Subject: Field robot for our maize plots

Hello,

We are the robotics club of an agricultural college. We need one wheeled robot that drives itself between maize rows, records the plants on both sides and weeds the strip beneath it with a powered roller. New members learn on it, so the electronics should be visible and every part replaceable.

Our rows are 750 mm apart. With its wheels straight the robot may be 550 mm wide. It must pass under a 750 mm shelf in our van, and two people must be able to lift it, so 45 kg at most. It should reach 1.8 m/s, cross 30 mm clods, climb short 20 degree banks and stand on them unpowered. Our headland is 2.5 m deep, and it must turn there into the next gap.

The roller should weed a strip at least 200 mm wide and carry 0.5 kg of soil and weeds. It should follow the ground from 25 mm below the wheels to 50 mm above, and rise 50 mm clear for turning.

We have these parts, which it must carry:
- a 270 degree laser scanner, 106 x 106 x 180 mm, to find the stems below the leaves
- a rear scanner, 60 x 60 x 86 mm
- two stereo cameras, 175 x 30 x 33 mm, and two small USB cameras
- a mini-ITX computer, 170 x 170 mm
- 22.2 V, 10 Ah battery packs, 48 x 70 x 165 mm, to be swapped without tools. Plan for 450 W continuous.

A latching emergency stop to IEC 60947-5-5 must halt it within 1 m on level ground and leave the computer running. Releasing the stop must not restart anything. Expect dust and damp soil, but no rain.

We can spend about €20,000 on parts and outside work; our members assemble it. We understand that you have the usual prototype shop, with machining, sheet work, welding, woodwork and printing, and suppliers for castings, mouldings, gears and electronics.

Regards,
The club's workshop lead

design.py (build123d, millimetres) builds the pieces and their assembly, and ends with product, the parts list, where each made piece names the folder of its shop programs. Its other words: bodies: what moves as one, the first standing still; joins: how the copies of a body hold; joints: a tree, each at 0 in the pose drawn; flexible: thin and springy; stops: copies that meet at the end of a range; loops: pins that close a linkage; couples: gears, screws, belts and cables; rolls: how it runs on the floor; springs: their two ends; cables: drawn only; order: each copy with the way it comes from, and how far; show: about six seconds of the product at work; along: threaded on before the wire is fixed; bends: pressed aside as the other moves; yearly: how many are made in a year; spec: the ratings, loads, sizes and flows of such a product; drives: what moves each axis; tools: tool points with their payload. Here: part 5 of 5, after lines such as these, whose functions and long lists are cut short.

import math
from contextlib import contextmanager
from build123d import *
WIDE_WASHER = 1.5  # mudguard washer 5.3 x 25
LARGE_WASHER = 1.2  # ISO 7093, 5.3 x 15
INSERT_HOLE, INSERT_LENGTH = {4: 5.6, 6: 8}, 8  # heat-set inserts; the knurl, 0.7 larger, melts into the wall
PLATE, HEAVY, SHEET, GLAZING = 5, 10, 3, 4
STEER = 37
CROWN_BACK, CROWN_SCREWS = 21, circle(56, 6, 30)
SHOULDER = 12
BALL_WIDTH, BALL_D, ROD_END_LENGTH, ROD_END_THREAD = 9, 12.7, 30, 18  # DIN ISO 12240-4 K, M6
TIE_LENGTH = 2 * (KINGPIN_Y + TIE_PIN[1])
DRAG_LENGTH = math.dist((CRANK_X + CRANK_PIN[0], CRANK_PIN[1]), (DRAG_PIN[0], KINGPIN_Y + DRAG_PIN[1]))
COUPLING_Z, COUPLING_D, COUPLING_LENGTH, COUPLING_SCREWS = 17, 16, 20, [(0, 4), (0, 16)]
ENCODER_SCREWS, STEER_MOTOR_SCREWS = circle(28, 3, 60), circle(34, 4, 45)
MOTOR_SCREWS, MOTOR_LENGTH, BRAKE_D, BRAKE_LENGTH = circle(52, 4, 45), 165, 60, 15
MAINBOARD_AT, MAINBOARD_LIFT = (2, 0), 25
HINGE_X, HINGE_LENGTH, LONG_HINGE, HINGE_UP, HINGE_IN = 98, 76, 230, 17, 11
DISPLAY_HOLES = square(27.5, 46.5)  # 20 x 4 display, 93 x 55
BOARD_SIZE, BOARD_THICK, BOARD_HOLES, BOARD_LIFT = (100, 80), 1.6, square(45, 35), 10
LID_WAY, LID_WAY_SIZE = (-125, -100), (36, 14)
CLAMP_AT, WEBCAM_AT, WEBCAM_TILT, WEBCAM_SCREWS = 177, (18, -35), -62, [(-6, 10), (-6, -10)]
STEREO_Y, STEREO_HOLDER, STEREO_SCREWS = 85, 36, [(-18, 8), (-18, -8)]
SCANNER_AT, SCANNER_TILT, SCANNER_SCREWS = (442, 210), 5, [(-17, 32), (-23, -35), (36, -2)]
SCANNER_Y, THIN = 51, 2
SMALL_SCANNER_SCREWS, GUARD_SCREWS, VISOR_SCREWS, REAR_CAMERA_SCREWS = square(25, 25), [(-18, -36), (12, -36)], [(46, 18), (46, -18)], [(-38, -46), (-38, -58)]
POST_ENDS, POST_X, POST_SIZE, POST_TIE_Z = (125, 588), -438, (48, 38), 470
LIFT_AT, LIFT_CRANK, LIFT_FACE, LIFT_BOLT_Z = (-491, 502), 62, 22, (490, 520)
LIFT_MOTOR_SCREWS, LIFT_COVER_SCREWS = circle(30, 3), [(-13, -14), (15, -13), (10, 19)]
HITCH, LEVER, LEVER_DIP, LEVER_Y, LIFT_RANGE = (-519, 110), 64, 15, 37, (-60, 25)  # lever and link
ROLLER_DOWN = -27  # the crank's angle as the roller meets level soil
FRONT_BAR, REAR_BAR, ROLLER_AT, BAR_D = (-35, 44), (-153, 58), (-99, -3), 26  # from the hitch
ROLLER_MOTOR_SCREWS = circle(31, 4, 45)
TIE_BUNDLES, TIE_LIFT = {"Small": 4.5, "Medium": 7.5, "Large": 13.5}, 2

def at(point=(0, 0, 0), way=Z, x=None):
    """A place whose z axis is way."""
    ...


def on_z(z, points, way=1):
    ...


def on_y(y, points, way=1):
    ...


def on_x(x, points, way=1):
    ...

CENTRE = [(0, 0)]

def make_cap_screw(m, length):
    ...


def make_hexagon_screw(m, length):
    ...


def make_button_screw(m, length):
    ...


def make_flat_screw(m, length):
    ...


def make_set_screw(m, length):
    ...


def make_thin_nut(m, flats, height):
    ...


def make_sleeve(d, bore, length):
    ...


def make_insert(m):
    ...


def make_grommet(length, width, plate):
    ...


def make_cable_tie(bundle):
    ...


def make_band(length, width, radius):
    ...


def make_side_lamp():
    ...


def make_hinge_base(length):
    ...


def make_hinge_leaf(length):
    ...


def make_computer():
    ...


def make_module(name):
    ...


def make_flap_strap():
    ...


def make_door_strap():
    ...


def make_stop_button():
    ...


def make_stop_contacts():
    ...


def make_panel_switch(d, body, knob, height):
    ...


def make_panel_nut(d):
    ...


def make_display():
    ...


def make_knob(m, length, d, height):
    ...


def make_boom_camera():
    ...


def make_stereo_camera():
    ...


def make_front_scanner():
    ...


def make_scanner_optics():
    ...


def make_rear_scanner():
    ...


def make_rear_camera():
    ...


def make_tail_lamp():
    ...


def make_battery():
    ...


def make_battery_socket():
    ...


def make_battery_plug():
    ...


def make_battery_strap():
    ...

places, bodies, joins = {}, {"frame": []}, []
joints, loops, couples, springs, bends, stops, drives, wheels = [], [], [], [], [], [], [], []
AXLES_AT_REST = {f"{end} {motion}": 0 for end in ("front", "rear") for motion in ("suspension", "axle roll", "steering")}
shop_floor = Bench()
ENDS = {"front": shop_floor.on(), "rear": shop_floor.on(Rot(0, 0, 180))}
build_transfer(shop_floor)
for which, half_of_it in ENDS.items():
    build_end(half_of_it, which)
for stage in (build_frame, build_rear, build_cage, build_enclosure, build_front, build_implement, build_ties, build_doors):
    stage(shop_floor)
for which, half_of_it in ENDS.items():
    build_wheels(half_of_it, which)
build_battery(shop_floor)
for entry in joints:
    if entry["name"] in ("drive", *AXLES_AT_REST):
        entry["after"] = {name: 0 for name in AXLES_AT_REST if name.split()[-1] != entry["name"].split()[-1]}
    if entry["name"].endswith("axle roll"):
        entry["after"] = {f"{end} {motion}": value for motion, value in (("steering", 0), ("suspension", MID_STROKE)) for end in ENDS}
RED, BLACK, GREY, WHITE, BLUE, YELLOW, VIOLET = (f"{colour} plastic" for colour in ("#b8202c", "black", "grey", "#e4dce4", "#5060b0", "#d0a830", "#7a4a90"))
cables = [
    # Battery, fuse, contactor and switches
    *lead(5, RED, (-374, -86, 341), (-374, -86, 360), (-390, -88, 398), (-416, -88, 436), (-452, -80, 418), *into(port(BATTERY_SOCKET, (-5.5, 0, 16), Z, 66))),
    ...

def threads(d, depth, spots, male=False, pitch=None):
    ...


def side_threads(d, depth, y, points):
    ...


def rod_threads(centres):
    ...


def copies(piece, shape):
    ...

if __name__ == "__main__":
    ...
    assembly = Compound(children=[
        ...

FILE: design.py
        *copies("Jam nut", make_thin_nut(6, 10, 3.2)),  # Jam nut
        *copies("Sensor nut", make_thin_nut(8, 13, 4)),  # Sensor nut
        *copies("Heavy washer M4", make_sleeve(12, 4.3, 1.6)),  # Heavy washer M4
        *copies("Washer M5", make_sleeve(10, 5.3, 1)),  # Washer M5
        *copies("Washer M6", make_sleeve(12, 6.4, 1.6)),  # Washer M6
        *copies("Wide washer", make_sleeve(25, 5.3, WIDE_WASHER)),  # Wide washer
        *copies("Insert M4", make_insert(4)),  # Insert M4
        *copies("Insert M6", make_insert(6)),  # Insert M6
        *copies("Knurled nut", make_sleeve(24, 6, 6)),  # Knurled nut
        *copies("Thumb nut", make_sleeve(16, 4, 4)),  # Thumb nut
        *copies("Boom knob", make_knob(6, 12, 32, 12)),  # Boom knob
        *copies("Thumb screw", make_knob(4, 25, 22, 4)),  # Thumb screw
        *copies("Short hinge base", make_hinge_base(HINGE_LENGTH)),  # Short hinge base
        *copies("Short hinge leaf", make_hinge_leaf(HINGE_LENGTH)),  # Short hinge leaf
        *copies("Long hinge base", make_hinge_base(LONG_HINGE)),  # Long hinge base
        *copies("Long hinge leaf", make_hinge_leaf(LONG_HINGE)),  # Long hinge leaf
        *copies("Flap strap", make_flap_strap()),  # Flap strap
        *copies("Door strap", make_door_strap()),  # Door strap
        *copies("Side lamp", make_side_lamp()),  # Side lamp
        *copies("Tail lamp", make_tail_lamp()),  # Tail lamp
        *copies("Computer", make_computer()),  # Computer
        *copies("Contactor", make_module("Contactor")),  # Contactor
        *copies("Main fuse", make_module("Main fuse")),  # Main fuse
        *copies("Motor driver", make_module("Motor driver")),  # Motor driver
        *copies("Brake chopper", make_module("Brake chopper")),  # Brake chopper
        *copies("Brake resistor", make_module("Brake resistor")),  # Brake resistor
        *copies("Converter 12 V", make_module("Converter 12 V")),  # Converter 12 V
        *copies("Converter 5 V", make_module("Converter 5 V")),  # Converter 5 V
        *copies("Inertial unit", make_module("Inertial unit")),  # Inertial unit
        *copies("Network switch", make_module("Network switch")),  # Network switch
        *copies("USB hub", make_module("USB hub")),  # USB hub
        *copies("Stop button", make_stop_button()),  # Stop button
        *copies("Stop contacts", make_stop_contacts()),  # Stop contacts
        *copies("Main switch", make_panel_switch(12, 22, 5, 16)),  # Main switch
        *copies("Push button", make_panel_switch(7, 9.5, 4, 7)),  # Push button
        *copies("Switch nut", make_panel_nut(12)),  # Switch nut
        *copies("Button nut", make_panel_nut(7)),  # Button nut
        *copies("Display", make_display()),  # Display
        *copies("Boom camera", make_boom_camera()),  # Boom camera
        *copies("Stereo camera", make_stereo_camera()),  # Stereo camera
        *copies("Rear camera", make_rear_camera()),  # Rear camera
        *copies("Front scanner", make_front_scanner()),  # Front scanner
        *copies("Scanner optics", make_scanner_optics()),  # Scanner optics
        *copies("Rear scanner", make_rear_scanner()),  # Rear scanner
        *copies("Battery", make_battery()),  # Battery
        *copies("Battery strap", make_battery_strap()),  # Battery strap
        *copies("Large washer M5", make_sleeve(15, 5.3, LARGE_WASHER)),  # Large washer M5
        *copies("Large washer M6", make_sleeve(18, 6.4, 1.6)),  # Large washer M6
        *copies("Small grommet", make_grommet(8, 8, PLATE)),  # Small grommet
        *copies("Bridge grommet", make_grommet(16, 16, HEAVY)),  # Bridge grommet
        *copies("Deck grommet", make_grommet(24, 24, SHEET)),  # Deck grommet
        *copies("Lid grommet", make_grommet(*LID_WAY_SIZE, GLAZING)),  # Lid grommet
        *copies("Small cable tie", make_cable_tie(TIE_BUNDLES["Small"])),  # Small cable tie
        *copies("Medium cable tie", make_cable_tie(TIE_BUNDLES["Medium"])),  # Medium cable tie
        *copies("Large cable tie", make_cable_tie(TIE_BUNDLES["Large"])),  # Large cable tie
        *copies("Post tie", make_band(*POST_SIZE, 0)),  # Post tie
        *copies("Loom tie", make_band(14.4, 2, 1)),  # Loom tie
        *copies("Battery socket", make_battery_socket()),  # Battery socket
        *copies("Battery plug", make_battery_plug()),  # Battery plug
        *copies("Button screw M3x6", make_button_screw(3, 6)),  # Button screw M3x6
        *copies("Button screw M3x8", make_button_screw(3, 8)),  # Button screw M3x8
        *copies("Button screw M3x10", make_button_screw(3, 10)),  # Button screw M3x10
        *copies("Button screw M3x12", make_button_screw(3, 12)),  # Button screw M3x12
        *copies("Button screw M3x16", make_button_screw(3, 16)),  # Button screw M3x16
        *copies("Button screw M4x10", make_button_screw(4, 10)),  # Button screw M4x10
        *copies("Button screw M4x12", make_button_screw(4, 12)),  # Button screw M4x12
        *copies("Button screw M4x16", make_button_screw(4, 16)),  # Button screw M4x16
        *copies("Button screw M5x8", make_button_screw(5, 8)),  # Button screw M5x8
        *copies("Button screw M5x10", make_button_screw(5, 10)),  # Button screw M5x10
        *copies("Button screw M5x12", make_button_screw(5, 12)),  # Button screw M5x12
        *copies("Button screw M5x16", make_button_screw(5, 16)),  # Button screw M5x16
        *copies("Button screw M6x12", make_button_screw(6, 12)),  # Button screw M6x12
        *copies("Cap screw M4x12", make_cap_screw(4, 12)),  # Cap screw M4x12
        *copies("Cap screw M4x14", make_cap_screw(4, 14)),  # Cap screw M4x14
        *copies("Cap screw M4x20", make_cap_screw(4, 20)),  # Cap screw M4x20
        *copies("Cap screw M4x25", make_cap_screw(4, 25)),  # Cap screw M4x25
        *copies("Cap screw M5x16", make_cap_screw(5, 16)),  # Cap screw M5x16
        *copies("Cap screw M5x20", make_cap_screw(5, 20)),  # Cap screw M5x20
        *copies("Cap screw M5x30", make_cap_screw(5, 30)),  # Cap screw M5x30
        *copies("Cap screw M5x35", make_cap_screw(5, 35)),  # Cap screw M5x35
        *copies("Cap screw M5x60", make_cap_screw(5, 60)),  # Cap screw M5x60
        *copies("Cap screw M5x80", make_cap_screw(5, 80)),  # Cap screw M5x80
        *copies("Cap screw M6x16", make_cap_screw(6, 16)),  # Cap screw M6x16
        *copies("Cap screw M6x20", make_cap_screw(6, 20)),  # Cap screw M6x20
        *copies("Cap screw M6x25", make_cap_screw(6, 25)),  # Cap screw M6x25
        *copies("Cap screw M6x35", make_cap_screw(6, 35)),  # Cap screw M6x35
        *copies("Cap screw M6x40", make_cap_screw(6, 40)),  # Cap screw M6x40
        *copies("Flat screw M4x12", make_flat_screw(4, 12)),  # Flat screw M4x12
        *copies("Flat screw M5x10", make_flat_screw(5, 10)),  # Flat screw M5x10
        *copies("Flat screw M5x16", make_flat_screw(5, 16)),  # Flat screw M5x16
        *copies("Hexagon screw M6x60", make_hexagon_screw(6, 60)),  # Hexagon screw M6x60
        *copies("Hexagon screw M6x100", make_hexagon_screw(6, 100)),  # Hexagon screw M6x100
        *copies("Set screw M3x5", make_set_screw(3, 5)),  # Set screw M3x5
        *copies("Set screw M4x6", make_set_screw(4, 6)),  # Set screw M4x6
    ])

DRIVE_UNIT = "brushless servo motor 75 square, 24 V 220 W, with CAN controller, encoder, spring-applied 1 N m brake and 5:1 planetary gearbox"
STEERING_UNIT = "brushless gear motor 42, 24 V 30 W, with CAN controller and 162:1 planetary gearbox, shaft cross-drilled to order"
ENCODER_UNIT = "absolute rotary encoder 36, CANopen, 24 V, 6 mm shaft"
LIFT_UNIT = "worm gear motor 24 V 20 W, 30 rpm, with Hall sensors"
ROLLER_UNIT = "spur gear motor 37, 24 V 12 W, 100 rpm, long 8 mm shaft cross-drilled to order"
JOINT_UNIT = "universal joint DIN 808, 22 x 48, bores 10 round or hexagon to order, greased under a rubber boot"
STRUT_UNIT = "oil damper for 1:5 model cars, 170 long, 30 stroke, with ball eyes that tilt 17 degrees each way, spring seat and bump rubber"
ROD_END_UNIT = "rod end DIN ISO 12240-4 K, M6 female"
SCANNER_UNIT = "laser scanner, 270 degrees, 24 V 8 W, IP65"
STOP_UNIT = "emergency stop switch, 22 mm, latching, 2 NC, 24 V 6 A"

product = {
    "name": "Maize-row field robot with weeding roller",
    "yearly": 1,
    "pieces": {
        "Rim": {"folder": "rim", "material": "aluminium 6061-T6", "finish": "black paint"},
        "Spoke star": {"folder": "spoke_star", "material": "aluminium 6061-T6", "finish": "aluminium"},
        "Wheel hub": {"folder": "wheel_hub", "material": "aluminium 7075-T6", "finish": "aluminium"},
        "Wheel cap": {"folder": "wheel_cap", "material": "aluminium 7075-T6", "finish": "aluminium"},
        "Stub axle": {"folder": "stub_axle", "material": "alloy steel 42CrMo4", "finish": "blackened steel"},
        "Differential case": {"folder": "differential_case", "material": "steel C45", "finish": "steel"},
        "Differential lid": {"folder": "differential_lid", "material": "steel C45", "finish": "steel"},
        "Spider pad": {"folder": "spider_pad", "material": "phosphor bronze", "finish": "bronze"},
        "Axle housing": {"folder": "axle_housing", "material": "aluminium 6061-T6", "finish": "aluminium"},
        "Housing cover": {"folder": "housing_cover", "material": "aluminium 6061-T6", "finish": "aluminium"},
        "Pinion tube": {"folder": "pinion_tube", "material": "aluminium 7075-T6", "finish": "aluminium"},
        "Pinion shim": {"folder": "pinion_shim", "material": "stainless steel 304", "finish": "stainless steel"},
        "Pinion shaft": {"folder": "pinion_shaft", "material": "alloy steel 42CrMo4", "finish": "blackened steel"},
        "Half shaft": {"folder": "half_shaft", "material": "alloy steel 42CrMo4", "finish": "blackened steel"},
        "Carrier top": {"folder": "carrier_top", "material": "aluminium 6061-T6", "finish": "aluminium"},
        "Carrier bottom": {"folder": "carrier_bottom", "material": "aluminium 6061-T6", "finish": "aluminium"},
        "Carrier web": {"folder": "carrier_web", "material": "aluminium 6061-T6", "finish": "aluminium"},
        "Knuckle": {"folder": "knuckle", "material": "aluminium 7075-T6", "finish": "aluminium"},
        "Bearing retainer": {"folder": "bearing_retainer", "material": "stainless steel 304", "finish": "stainless steel"},
        "Drag arm": {"folder": "drag_arm", "material": "structural steel S355", "finish": "zinc steel"},
        "Track arm": {"folder": "track_arm", "material": "structural steel S355", "finish": "zinc steel"},
        "Steering crank": {"folder": "steering_crank", "material": "aluminium 7075-T6", "finish": "aluminium"},
        "Crank spindle": {"folder": "crank_spindle", "material": "stainless steel 303", "finish": "stainless steel"},
        "Steering plate": {"folder": "steering_plate", "material": "aluminium 6061-T6", "finish": "aluminium"},
        "Motor pillar": {"folder": "motor_pillar", "material": "aluminium 6061-T6", "finish": "aluminium"},
        "Encoder plate": {"folder": "encoder_plate", "material": "aluminium 6061-T6", "finish": "aluminium"},
        "Rod end post": {"folder": "rod_end_post", "material": "aluminium 7075-T6", "finish": "aluminium"},
        "Drag link": {"folder": "drag_link", "material": "stainless steel 304", "finish": "stainless steel", "threads": rod_threads(DRAG_LENGTH)},
        "Tie rod": {"folder": "tie_rod", "material": "stainless steel 304", "finish": "stainless steel", "threads": rod_threads(TIE_LENGTH)},
        "Swing yoke": {"folder": "swing_yoke", "material": "aluminium 6061-T6", "finish": "aluminium"},
        "Swing lug": {"folder": "swing_lug", "material": "aluminium 6061-T6", "finish": "aluminium"},
        "Strut lug": {"folder": "strut_lug", "material": "aluminium 6061-T6", "finish": "aluminium"},
        "Strut spacer": {"folder": "strut_spacer", "material": "aluminium 7075-T6", "finish": "aluminium"},
        "Front spring": {"folder": "front_spring", "material": "spring steel", "finish": "dark grey paint"},
        "Rear spring": {"folder": "rear_spring", "material": "spring steel", "finish": "dark grey paint"},
        "Front bulkhead": {"folder": "front_bulkhead", "material": "aluminium 6061-T6", "finish": "aluminium"},
        "Rear bulkhead": {"folder": "rear_bulkhead", "material": "aluminium 6061-T6", "finish": "aluminium"},
        "Gear case": {"folder": "gear_case", "material": "aluminium 6061-T6", "finish": "aluminium"},
        "Transfer gear": {"folder": "transfer_gear", "material": "alloy steel 42CrMo4", "finish": "blackened steel"},
        "Idler gear": {"folder": "idler_gear", "material": "alloy steel 42CrMo4", "finish": "blackened steel"},
        "Through shaft": {"folder": "through_shaft", "material": "alloy steel 42CrMo4", "finish": "blackened steel"},
        "Side plate": {"folder": "side_plate", "material": "aluminium 6061-T6", "finish": "aluminium"},
        "Belly plate": {"folder": "belly_plate", "material": "aluminium 5052-H32", "finish": "aluminium"},
        "Mast leg": {"folder": "mast_leg", "material": "aluminium 6063-T6", "finish": "anodised aluminium"},
        "Rear leg": {"folder": "rear_leg", "material": "aluminium 6063-T6", "finish": "anodised aluminium"},
        "Deck rail": {"folder": "deck_rail", "material": "aluminium 6063-T6", "finish": "anodised aluminium"},
        "Cross bar": {"folder": "cross_bar", "material": "aluminium 6063-T6", "finish": "anodised aluminium"},
        "Upright": {"folder": "upright", "material": "aluminium 6063-T6", "finish": "anodised aluminium"},
        "Arch": {"folder": "arch", "material": "aluminium 6061-T6", "finish": "aluminium"},
        "Strut bridge": {"folder": "strut_bridge", "material": "aluminium 6061-T6", "finish": "aluminium"},
        "Arch tie bar": {"folder": "arch_tie_bar", "material": "aluminium 6061-T6", "finish": "aluminium"},
        "Mast stay": {"folder": "mast_stay", "material": "aluminium 6061-T6", "finish": "aluminium"},
        "Nose plate": {"folder": "nose_plate", "material": "aluminium 6061-T6", "finish": "aluminium"},
        "Tail plate": {"folder": "tail_plate", "material": "aluminium 6061-T6", "finish": "aluminium"},
        "Tray": {"folder": "tray", "material": "aluminium 6061-T6", "finish": "aluminium"},
        "Cage post": {"folder": "cage_post", "material": "aluminium 6061-T6", "finish": "aluminium"},
        "Cage end": {"folder": "cage_end", "material": "acrylic", "finish": "clear"},
        "Cage door": {"folder": "cage_door", "material": "acrylic", "finish": "clear"},
        "Computer cage": {"folder": "computer_cage", "material": "aluminium 5052-H32", "finish": "aluminium"},
        "Deck": {"folder": "deck", "material": "aluminium 6061-T6", "finish": "aluminium"},
        "Controller board": {"folder": "controller_board", "material": "FR4", "finish": "green"},
        "Power board": {"folder": "power_board", "material": "FR4", "finish": "green"},
        "Hood post": {"folder": "hood_post", "material": "acrylic", "finish": "clear"},
        "Hood end": {"folder": "hood_end", "material": "acrylic", "finish": "clear"},
        "Hood flap": {"folder": "hood_flap", "material": "acrylic", "finish": "clear"},
        "Hood lid": {"folder": "hood_lid", "material": "acrylic", "finish": "clear"},
        "Power box side": {"folder": "power_box_side", "material": "acrylic", "finish": "clear"},
        "Power box frame": {"folder": "power_box_frame", "material": "acrylic", "finish": "black plastic"},
        "Power box back": {"folder": "power_box_back", "material": "acrylic", "finish": "black plastic"},
        "Power box top": {"folder": "power_box_top", "material": "acrylic", "finish": "black plastic"},
        "Box angle": {"folder": "box_angle", "material": "aluminium 6063-T6", "finish": "aluminium"},
        "Control panel": {"folder": "control_panel", "material": "acrylic", "finish": "clear"},
        "Panel post": {"folder": "panel_post", "material": "aluminium 6061-T6", "finish": "aluminium"},
        "Cable guide": {"folder": "cable_guide", "material": "PA12", "finish": "black plastic"},
        "Mast head": {"folder": "mast_head", "material": "PA12", "finish": "#b4b4b8 plastic"},
        "Boom pivot": {"folder": "boom_pivot", "material": "PA12", "finish": "#cdbfa8 plastic"},
        "Boom": {"folder": "boom", "material": "aluminium 6061-T6", "finish": "anodised aluminium"},
        "Boom stay": {"folder": "boom_stay", "material": "structural steel S355", "finish": "zinc steel"},
        "Camera clamp": {"folder": "camera_clamp", "material": "PA12", "finish": "black plastic"},
        "Stereo holder": {"folder": "stereo_holder", "material": "PA12", "finish": "black plastic"},
        "Tall camera post": {"folder": "tall_camera_post", "material": "aluminium 6061-T6", "finish": "aluminium"},
        "Short camera post": {"folder": "short_camera_post", "material": "aluminium 6061-T6", "finish": "aluminium"},
        "Scanner cheek": {"folder": "scanner_cheek", "material": "aluminium 6061-T6", "finish": "aluminium"},
        "Scanner spacer": {"folder": "scanner_spacer", "material": "aluminium 6061-T6", "finish": "aluminium"},
        "Plug shroud": {"folder": "plug_shroud", "material": "aluminium 5052-H32", "finish": "aluminium"},
        "Scanner roof": {"folder": "scanner_roof", "material": "aluminium 5052-H32", "finish": "aluminium"},
        "Rear bracket": {"folder": "rear_bracket", "material": "aluminium 6061-T6", "finish": "aluminium"},
        "Rail packer": {"folder": "rail_packer", "material": "aluminium 6061-T6", "finish": "aluminium"},
        "Scanner shelf": {"folder": "scanner_shelf", "material": "aluminium 5052-H32", "finish": "black paint"},
        "Scanner visor": {"folder": "scanner_visor", "material": "aluminium 5052-H32", "finish": "black paint"},
        "Camera guard": {"folder": "camera_guard", "material": "aluminium 7075-T6", "finish": "aluminium"},
        "Lamp holder": {"folder": "lamp_holder", "material": "PA12", "finish": "black plastic"},
        "Battery holder": {"folder": "battery_holder", "material": "PA12", "finish": "black plastic"},
        "Lift post": {"folder": "lift_post", "material": "spruce", "finish": "spruce"},
        "Lift bracket": {"folder": "lift_bracket", "material": "aluminium 5052-H32", "finish": "black paint"},
        "Lift crank": {"folder": "lift_crank", "material": "stainless steel 304", "finish": "stainless steel"},
        "Lift link": {"folder": "lift_link", "material": "aluminium 6061-T6", "finish": "aluminium"},
        "Slide block": {"folder": "slide_block", "material": "PA12", "finish": "black plastic"},
        "Hitch block": {"folder": "hitch_block", "material": "PA12", "finish": "#d9bfa3 plastic"},
        "Hitch rod": {"folder": "hitch_rod", "material": "stainless steel 303", "finish": "stainless steel"},
        "Motor cheek": {"folder": "motor_cheek", "material": "PA12", "finish": "#d9bfa3 plastic"},
        "Bearing cheek": {"folder": "bearing_cheek", "material": "PA12", "finish": "#d9bfa3 plastic"},
        "Lever bar": {"folder": "lever_bar", "material": "PA12", "finish": "#d9bfa3 plastic"},
        "Roller bar": {"folder": "roller_bar", "material": "PA12", "finish": "#d9bfa3 plastic"},
        "Roller ring": {"folder": "roller_ring", "material": "PA12", "finish": "#d9bfa3 plastic"},
        "Roller shaft": {"folder": "roller_shaft", "material": "aluminium 7075-T6", "finish": "aluminium"},
        "Drive motor": {"bought": DRIVE_UNIT, "finish": "black paint", "grams": 2700, "threads": threads(5, 12, on_z(0, MOTOR_SCREWS))},
        "Drive brake": {"bought": DRIVE_UNIT, "finish": "black paint", "grams": 250},
        "Drive shaft": {"bought": DRIVE_UNIT, "finish": "steel", "material": "steel"},
        "Steering motor": {"bought": STEERING_UNIT, "finish": "dark grey paint", "grams": 680, "threads": threads(3, 8, on_z(0, STEER_MOTOR_SCREWS, -1))},
        "Steering shaft": {"bought": STEERING_UNIT, "finish": "steel", "material": "steel"},
        "Encoder": {"bought": ENCODER_UNIT, "finish": "dark grey paint", "grams": 100, "threads": threads(3, 7, on_z(0, ENCODER_SCREWS))},
        "Encoder shaft": {"bought": ENCODER_UNIT, "finish": "steel", "material": "steel", "grams": 6},
        "Encoder coupling": {"bought": "flexible beam coupling 16 x 20, bores 6", "finish": "aluminium", "material": "aluminium 7075-T6", "threads": threads(3, 5.5, on_x(COUPLING_D / 2, COUPLING_SCREWS))},
        "Lift motor": {"bought": LIFT_UNIT, "finish": "zinc steel", "grams": 680, "threads": threads(5, 9, on_y(LIFT_FACE, LIFT_MOTOR_SCREWS))},
        "Lift shaft": {"bought": LIFT_UNIT, "finish": "steel", "material": "steel", "grams": 25, "threads": threads(6, 9, on_z(LEVER_Y + 9, CENTRE), True)},
        "Lift sensor": {"bought": "inductive proximity sensor M8 x 30, range 2 mm, 24 V", "finish": "stainless steel", "grams": 12, "threads": threads(8, 30, [at()], True, 1)},
        "Roller motor": {"bought": ROLLER_UNIT, "finish": "zinc steel", "grams": 230, "threads": threads(3, 8, on_z(0, ROLLER_MOTOR_SCREWS, -1))},
        "Roller motor shaft": {"bought": ROLLER_UNIT, "finish": "steel", "material": "steel", "grams": 15},
        "Joint input yoke": {"bought": JOINT_UNIT, "finish": "blackened steel", "material": "steel"},
        "Joint sliding yoke": {"bought": JOINT_UNIT, "finish": "blackened steel", "material": "steel"},
        "Joint output yoke": {"bought": JOINT_UNIT, "finish": "blackened steel", "material": "steel"},
        "Joint cross": {"bought": JOINT_UNIT, "finish": "steel", "material": "steel"},
        "Boot inner half": {"bought": JOINT_UNIT, "finish": "black rubber", "material": "rubber CR"},
        "Boot outer half": {"bought": JOINT_UNIT, "finish": "black rubber", "material": "rubber CR"},
        "Strut body": {"bought": STRUT_UNIT, "finish": "#4a2e2e paint", "grams": 60},
        "Strut rod": {"bought": STRUT_UNIT, "finish": "black plastic", "grams": 30},
        "Strut ball": {"bought": STRUT_UNIT, "finish": "steel", "material": "steel"},
        "Spring seat": {"bought": STRUT_UNIT, "finish": "black plastic", "grams": 5},
        "Bump rubber": {"bought": STRUT_UNIT, "finish": "black rubber", "material": "rubber NBR"},
        "Rod end": {"bought": ROD_END_UNIT, "finish": "zinc steel", "material": "steel", "threads": threads(6, 14, on_x(ROD_END_LENGTH, CENTRE))},
        "Rod end ball": {"bought": ROD_END_UNIT, "finish": "chrome", "material": "steel"},
        "Crown wheel": {"bought": "hardened bevel gear, module 1.5, 45 teeth", "finish": "steel", "material": "steel", "threads": threads(4, 7, on_z(CROWN_BACK, CROWN_SCREWS))},
        "Bevel pinion": {"bought": "hardened bevel gear, module 1.5, 15 teeth", "finish": "steel", "material": "steel"},
        "Side gear": {"bought": "hardened mitre gear, module 1.5, 16 teeth, hexagon bore 8", "finish": "steel", "material": "steel"},
        "Spider gear": {"bought": "hardened mitre gear, module 1.5, 16 teeth, bore 6", "finish": "steel", "material": "steel"},
        "Bearing 6001 outer": {"bought": "BEARING 6001"},
        "Bearing 6001 inner": {"bought": "BEARING 6001"},
        "Bearing 6800 outer": {"bought": "BEARING 6800"},
        "Bearing 6800 inner": {"bought": "BEARING 6800"},
        "Bearing 6900 outer": {"bought": "BEARING 6900"},
        "Bearing 6900 inner": {"bought": "BEARING 6900"},
        "Bearing 6901 outer": {"bought": "BEARING 6901"},
        "Bearing 6901 inner": {"bought": "BEARING 6901"},
        "Bearing 6904 outer": {"bought": "sealed ball bearing 6904-2RS, 20 x 37 x 9", "finish": "steel", "material": "steel"},
        "Bearing 6904 inner": {"bought": "sealed ball bearing 6904-2RS, 20 x 37 x 9", "finish": "steel", "material": "steel"},
        "Shaft seal": {"bought": "radial shaft seal 10 x 18 x 4", "finish": "black rubber", "material": "rubber NBR"},
        "Gear case seal": {"bought": "radial shaft seal 15 x 24 x 5", "finish": "black rubber", "material": "rubber NBR"},
        "Pivot bush": {"bought": "flanged polymer bush 8 x 10 x 7", "finish": "dark grey plastic", "material": "acetal (POM)"},
        "Roll bush": {"bought": "flanged polymer bush 30 x 34 x 16", "finish": "dark grey plastic", "material": "acetal (POM)"},
        "Thrust washer": {"bought": "polymer thrust washer 8 x 18 x 1", "finish": "dark grey plastic", "material": "acetal (POM)"},
        "Pivot screw": {"bought": "shoulder screw ISO 7379 8 x 12, M6", "finish": "blackened steel", "material": "steel", "threads": threads(6, 11, on_z(-SHOULDER, CENTRE), True)},
        "Link screw": {"bought": "shoulder screw ISO 7379 8 x 8, M6", "finish": "blackened steel", "material": "steel", "threads": threads(6, 11, on_z(-8, CENTRE), True)},
        "Key": {"bought": "parallel key DIN 6885 A 4 x 4 x 14", "finish": "steel", "material": "steel"},
        "Circlip": {"bought": "circlip DIN 471 30 x 1.5", "finish": "blackened steel", "material": "spring steel", "flexible": True},
        "Shim ring": {"bought": "shim ring 10 x 13 x 1", "finish": "steel", "material": "steel"},
        "Case shim": {"bought": "shim ring DIN 988 26 x 37 x 0.5", "finish": "steel", "material": "steel"},
        "Spider pin": {"bought": "hardened and ground dowel pin ISO 8734 6 m6 x 45", "finish": "steel", "material": "steel"},
        "Guide pin": {"bought": "ISO2338 3x50"},
        "Dowel 4x12": {"bought": "ISO2338 4x12"},
        "Dowel 4x16": {"bought": "ISO2338 4x16"},
        "Spring pin 4x18": {"bought": "spring pin ISO 8752 4 x 18", "finish": "blackened steel", "material": "spring steel"},
        "Spring pin 4x22": {"bought": "spring pin ISO 8752 4 x 22", "finish": "blackened steel", "material": "spring steel"},
        "Spring pin 3x22": {"bought": "spring pin ISO 8752 3 x 22", "finish": "blackened steel", "material": "spring steel"},
        "Tyre": {"bought": "knobby tyre for 1:5 model cars, 180 x 66, with foam insert", "finish": "black rubber", "material": "rubber", "grams": 380},
        "Slot nut": {"bought": "slot nut M5 for slot 6", "finish": "zinc steel", "material": "steel", "threads": threads(5, 5.1, on_z(-0.5, CENTRE))},
        "Standoff": {"bought": "hexagon spacer M3 x 10, male and female", "finish": "brass", "material": "brass", "threads": threads(3, 7, on_z(BOARD_LIFT, CENTRE)) + threads(3, 5, [at()], True)},
        "Tall standoff": {"bought": "hexagon spacer M3 x 25, male and female", "finish": "brass", "material": "brass", "threads": threads(3, 7, on_z(MAINBOARD_LIFT, CENTRE)) + threads(3, 5, [at()], True)},
        "Lock nut M3": {"bought": "ISO10511 M3"},
        "Lock nut M4": {"bought": "ISO10511 M4"},
        "Lock nut M5": {"bought": "ISO7040 M5"},
        "Lock nut M6": {"bought": "ISO7040 M6"},
        "Jam nut": {"bought": "ISO4035 M6"},
        "Sensor nut": {"bought": "ISO4035 M8x1"},
        "Heavy washer M4": {"bought": "heavy washer DIN 7349 4.3 x 12 x 1.6", "finish": "zinc steel", "material": "steel"},
        "Washer M5": {"bought": "ISO7089 M5"},
        "Washer M6": {"bought": "ISO7089 M6"},
        "Wide washer": {"bought": "mudguard washer 5.3 x 25 x 1.5", "finish": "zinc steel", "material": "steel"},
        "Insert M4": {"bought": "knurled heat-set insert M4 x 8, for a 5.6 hole", "finish": "brass", "material": "brass", "threads": threads(4, INSERT_LENGTH, [at()])},
        "Insert M6": {"bought": "knurled heat-set insert M6 x 8, for an 8.0 hole", "finish": "brass", "material": "brass", "threads": threads(6, INSERT_LENGTH, [at()])},
        "Knurled nut": {"bought": "flat knurled thumb nut M6, 24 across", "finish": "zinc steel", "material": "steel", "threads": threads(6, 6, on_z(6, CENTRE))},
        "Thumb nut": {"bought": "flat knurled thumb nut DIN 467 M4, 16 across", "finish": "zinc steel", "material": "steel", "threads": threads(4, 4, on_z(4, CENTRE))},
        "Boom knob": {"bought": "knurled knob screw M6 x 12, 32 across", "finish": "#cdbfa8 plastic", "grams": 15, "threads": threads(6, 12, [at()], True)},
        "Thumb screw": {"bought": "knurled thumb screw M4 x 25", "finish": "black plastic", "grams": 5, "threads": threads(4, 25, [at()], True)},
        "Short hinge base": {"bought": "butt hinge 76 long", "finish": "stainless steel", "material": "stainless steel 304"},
        "Short hinge leaf": {"bought": "butt hinge 76 long", "finish": "stainless steel", "material": "stainless steel 304"},
        "Long hinge base": {"bought": "piano hinge 230 long", "finish": "stainless steel", "material": "stainless steel 304"},
        "Long hinge leaf": {"bought": "piano hinge 230 long", "finish": "stainless steel", "material": "stainless steel 304"},
        "Flap strap": {"bought": "self-adhesive hook-and-loop tape, 62 wide", "finish": "#b9aaa8 fabric", "material": "fabric", "grams": 4},
        "Door strap": {"bought": "self-adhesive hook-and-loop tab", "finish": "#c3c8dc fabric", "material": "fabric", "grams": 3},
        "Side lamp": {"bought": "self-adhesive blue LED module 12 V 1 W", "finish": "#2a6cff plastic", "grams": 8},
        "Tail lamp": {"bought": "self-adhesive red LED module 12 V 0.5 W", "finish": "#ff6a4a plastic", "grams": 3},
        "Computer": {"bought": "mini-ITX computer board, four cores, 8 GB, with cooler, 12 V 45 W", "finish": "#2c3a34 plastic", "grams": 750},
        "Contactor": {"bought": "contactor 24 V 60 A", "finish": "black plastic", "grams": 150},
        "Main fuse": {"bought": "fuse holder with 40 A fuse, 32 V", "finish": "#b02820 plastic", "grams": 35},
        "Motor driver": {"bought": "dual DC motor driver 24 V 2 x 7 A, CAN", "finish": "#a02828 paint", "grams": 80},
        "Brake chopper": {"bought": "braking chopper (shunt regulator) for 24 V drives, set to 26.5 V, 40 A", "finish": "black plastic", "grams": 45},
        "Brake resistor": {"bought": "aluminium-housed braking resistor, 1 ohm, size HS100, 1 kJ a pulse", "finish": "anodised aluminium", "grams": 115},
        "Converter 12 V": {"bought": "DC converter 24 V to 12 V 8 A", "finish": "aluminium", "grams": 220},
        "Converter 5 V": {"bought": "DC converter 24 V to 5 V 5 A", "finish": "aluminium", "grams": 90},
        "Inertial unit": {"bought": "nine-axis inertial sensor, USB 5 V", "finish": "#d86a20 plastic", "grams": 20},
        "Network switch": {"bought": "five-port Ethernet switch 5 V 2 W", "finish": "dark grey plastic", "grams": 120},
        "USB hub": {"bought": "seven-port USB 3 hub 5 V", "finish": "black plastic", "grams": 70},
        "Stop button": {"bought": STOP_UNIT, "finish": "#c8281e plastic", "grams": 20, "threads": threads(22, 16, [at()], True, 1.5)},
        "Stop contacts": {"bought": STOP_UNIT, "finish": "#b0382c plastic", "grams": 30, "threads": threads(22, 13, [at()], False, 1.5)},
        "Main switch": {"bought": "toggle switch, 12 mm bush, 28 V 15 A", "finish": "chrome", "grams": 22, "threads": threads(12, 9, on_z(3, CENTRE), True, 0.75)},
        "Push button": {"bought": "push button switch 7 mm, 24 V 0.5 A", "finish": "black plastic", "grams": 3, "threads": threads(7, 9, on_z(3, CENTRE), True, 0.75)},
        "Switch nut": {"bought": "panel nut M12 x 0.75", "finish": "chrome", "material": "brass", "threads": threads(12, 2, on_z(2, CENTRE), False, 0.75)},
        "Button nut": {"bought": "panel nut M7 x 0.75", "finish": "chrome", "material": "brass", "threads": threads(7, 2, on_z(2, CENTRE), False, 0.75)},
        "Display": {"bought": "20 x 4 character display with key inputs, I2C, 5 V", "finish": "#3058ff plastic", "grams": 80, "threads": threads(3, 8, on_z(0, DISPLAY_HOLES))},
        "Boom camera": {"bought": "USB camera 5 V", "finish": "black plastic", "grams": 90, "threads": side_threads(3, 7, 17, WEBCAM_SCREWS)},
        "Stereo camera": {"bought": "USB stereo camera 175 x 30 x 33, 5 V 2 W", "finish": "#2e2a2c paint", "grams": 160, "threads": threads(3, 7, on_y(12, STEREO_SCREWS, -1))},
        "Rear camera": {"bought": "USB fisheye camera 5 V", "finish": "black plastic", "grams": 45, "threads": side_threads(3, 8, 30, REAR_CAMERA_SCREWS)},
        "Front scanner": {"bought": SCANNER_UNIT, "finish": "#2f8fe0 paint", "grams": 900, "threads": side_threads(5, 11, SCANNER_Y + THIN, SCANNER_SCREWS)},
        "Scanner optics": {"bought": SCANNER_UNIT, "finish": "black plastic", "grams": 200},
        "Rear scanner": {"bought": "compact laser scanner 60 x 60 x 86, 24 V 4 W", "finish": "black plastic", "grams": 250, "threads": threads(3, 8, on_z(-THIN, SMALL_SCANNER_SCREWS)) + side_threads(3, 8, 30, GUARD_SCREWS)},
        "Battery": {"bought": "lithium-polymer battery 6S 22.2 V 10 Ah, with protection board and thermistor", "finish": "#dcdce6 plastic", "grams": 1400},
        "Battery strap": {"bought": "hook-and-loop battery strap, 16 x 550", "finish": "black fabric", "material": "fabric", "grams": 8},
        "Large washer M5": {"bought": "large washer 5.3 x 15 x 1.2", "finish": "zinc steel", "material": "steel"},
        "Large washer M6": {"bought": "large washer 6.4 x 18 x 1.6", "finish": "zinc steel", "material": "steel"},
        "Small grommet": {"bought": "cable grommet, 8 mm hole", "finish": "black rubber", "material": "rubber EPDM"},
        "Bridge grommet": {"bought": "cable grommet, 16 mm hole", "finish": "black rubber", "material": "rubber EPDM"},
        "Deck grommet": {"bought": "cable grommet, 24 mm hole", "finish": "black rubber", "material": "rubber EPDM"},
        "Lid grommet": {"bought": "cable grommet, 36 x 14 mm hole", "finish": "black rubber", "material": "rubber EPDM"},
        "Small cable tie": {"bought": "small cable tie on a self-adhesive mount 12 x 12", "finish": "black plastic", "material": "PA6"},
        "Medium cable tie": {"bought": "medium cable tie on a self-adhesive mount 12 x 12", "finish": "black plastic", "material": "PA6"},
        "Large cable tie": {"bought": "large cable tie on a self-adhesive mount 12 x 12", "finish": "black plastic", "material": "PA6"},
        "Post tie": {"bought": "cable tie 3.6 x 200", "finish": "black plastic", "material": "PA6"},
        "Loom tie": {"bought": "cable tie 3.6 x 100", "finish": YELLOW, "material": "PA6"},

        "Battery socket": {"bought": "XT90 panel socket, 90 A", "finish": "black plastic", "grams": 10},
        "Battery plug": {"bought": "XT90 plug, 90 A", "finish": "black plastic", "grams": 8},
        "Button screw M3x6": {"bought": "ISO7380 M3x6", "finish": "zinc steel"},
        "Button screw M3x8": {"bought": "ISO7380 M3x8", "finish": "zinc steel"},
        "Button screw M3x10": {"bought": "ISO7380 M3x10", "finish": "zinc steel"},
        "Button screw M3x12": {"bought": "ISO7380 M3x12", "finish": "zinc steel"},
        "Button screw M3x16": {"bought": "ISO7380 M3x16", "finish": "zinc steel"},
        "Button screw M4x10": {"bought": "ISO7380 M4x10", "finish": "zinc steel"},
        "Button screw M4x12": {"bought": "ISO7380 M4x12", "finish": "zinc steel"},
        "Button screw M4x16": {"bought": "ISO7380 M4x16", "finish": "zinc steel"},
        "Button screw M5x8": {"bought": "ISO7380 M5x8", "finish": "zinc steel"},
        "Button screw M5x10": {"bought": "ISO7380 M5x10", "finish": "zinc steel"},
        "Button screw M5x12": {"bought": "ISO7380 M5x12", "finish": "zinc steel"},
        "Button screw M5x16": {"bought": "ISO7380 M5x16", "finish": "zinc steel"},
        "Button screw M6x12": {"bought": "ISO7380 M6x12", "finish": "zinc steel"},
        "Cap screw M4x12": {"bought": "ISO4762 M4x12", "finish": "zinc steel"},
        "Cap screw M4x14": {"bought": "ISO4762 M4x14", "finish": "zinc steel"},
        "Cap screw M4x20": {"bought": "ISO4762 M4x20", "finish": "zinc steel"},
        "Cap screw M4x25": {"bought": "ISO4762 M4x25", "finish": "zinc steel"},
        "Cap screw M5x16": {"bought": "ISO4762 M5x16", "finish": "zinc steel"},
        "Cap screw M5x20": {"bought": "ISO4762 M5x20", "finish": "zinc steel"},
        "Cap screw M5x30": {"bought": "ISO4762 M5x30", "finish": "zinc steel"},
        "Cap screw M5x35": {"bought": "ISO4762 M5x35", "finish": "zinc steel"},
        "Cap screw M5x60": {"bought": "ISO4762 M5x60", "finish": "zinc steel"},
        "Cap screw M5x80": {"bought": "ISO4762 M5x80", "finish": "zinc steel"},
        "Cap screw M6x16": {"bought": "ISO4762 M6x16", "finish": "blackened steel"},
        "Cap screw M6x20": {"bought": "ISO4762 M6x20", "finish": "blackened steel"},
        "Cap screw M6x25": {"bought": "ISO4762 M6x25", "finish": "zinc steel"},
        "Cap screw M6x35": {"bought": "ISO4762 M6x35", "finish": "zinc steel"},
        "Cap screw M6x40": {"bought": "ISO4762 M6x40", "finish": "zinc steel"},
        "Flat screw M4x12": {"bought": "ISO10642 M4x12", "finish": "zinc steel"},
        "Flat screw M5x10": {"bought": "ISO10642 M5x10", "finish": "zinc steel"},
        "Flat screw M5x16": {"bought": "ISO10642 M5x16", "finish": "zinc steel"},
        "Hexagon screw M6x60": {"bought": "ISO4017 M6x60", "finish": "zinc steel"},
        "Hexagon screw M6x100": {"bought": "ISO4017 M6x100", "finish": "zinc steel"},
        "Set screw M3x5": {"bought": "ISO4026 M3x5", "finish": "zinc steel"},
        "Set screw M4x6": {"bought": "ISO4026 M4x6", "finish": "zinc steel"},
    },
    "bodies": bodies,
    "joins": joins,
    "joints": joints,
    "loops": loops,
    "couples": couples,
    "springs": springs,
    "bends": bends,
    "stops": stops,
    "drives": drives,
    "rolls": {"along": [1, 0, 0], "wheels": wheels, "driven_by": "front left wheel"},
    "tools": [{"on": "Roller shaft-1", "at": [HITCH[0] + ROLLER_AT[0], 0, HITCH[1] + ROLLER_AT[1]], "payload_kg": 0.5}],  # soil and weeds on the roller
    "cables": cables,
    # Screws without a lock nut go into metal with medium threadlocker; gear case, covers and pinion tubes get liquid gasket, and all gears grease.
    # A stand holds the arches until the side plates are on. Cables are laid as their units go in, and have no steps
    "order": shop_floor.steps,
    "show": [
        {"light": True, "seconds": 0.3},
        {"move": {**AXLES_AT_REST, "drive": 0, "lift": ROLLER_DOWN, "roller float": 0}, "seconds": 0.8},
        {"move": {**AXLES_AT_REST, "drive": 810, "roller": 900, "lift": ROLLER_DOWN, "roller float": 0}, "seconds": 1.6, "steady": True},
        {"move": {**AXLES_AT_REST, "drive": 810, "lift": LIFT_RANGE[1], "roller float": 0}, "seconds": 0.9},
        {"move": {**AXLES_AT_REST, "drive": 810, "front steering": STEER, "rear steering": -STEER}, "seconds": 0.8},
        {"move": {**AXLES_AT_REST, "drive": 810, "front steering": -STEER, "rear steering": -STEER}, "seconds": 1},
        {"move": {**AXLES_AT_REST, "drive": 810}, "seconds": 0.6},
    ],
    "spec": {"grams": 40000, "size": [None, 500, 650], "volts": 22.2, "watts": 450},
}
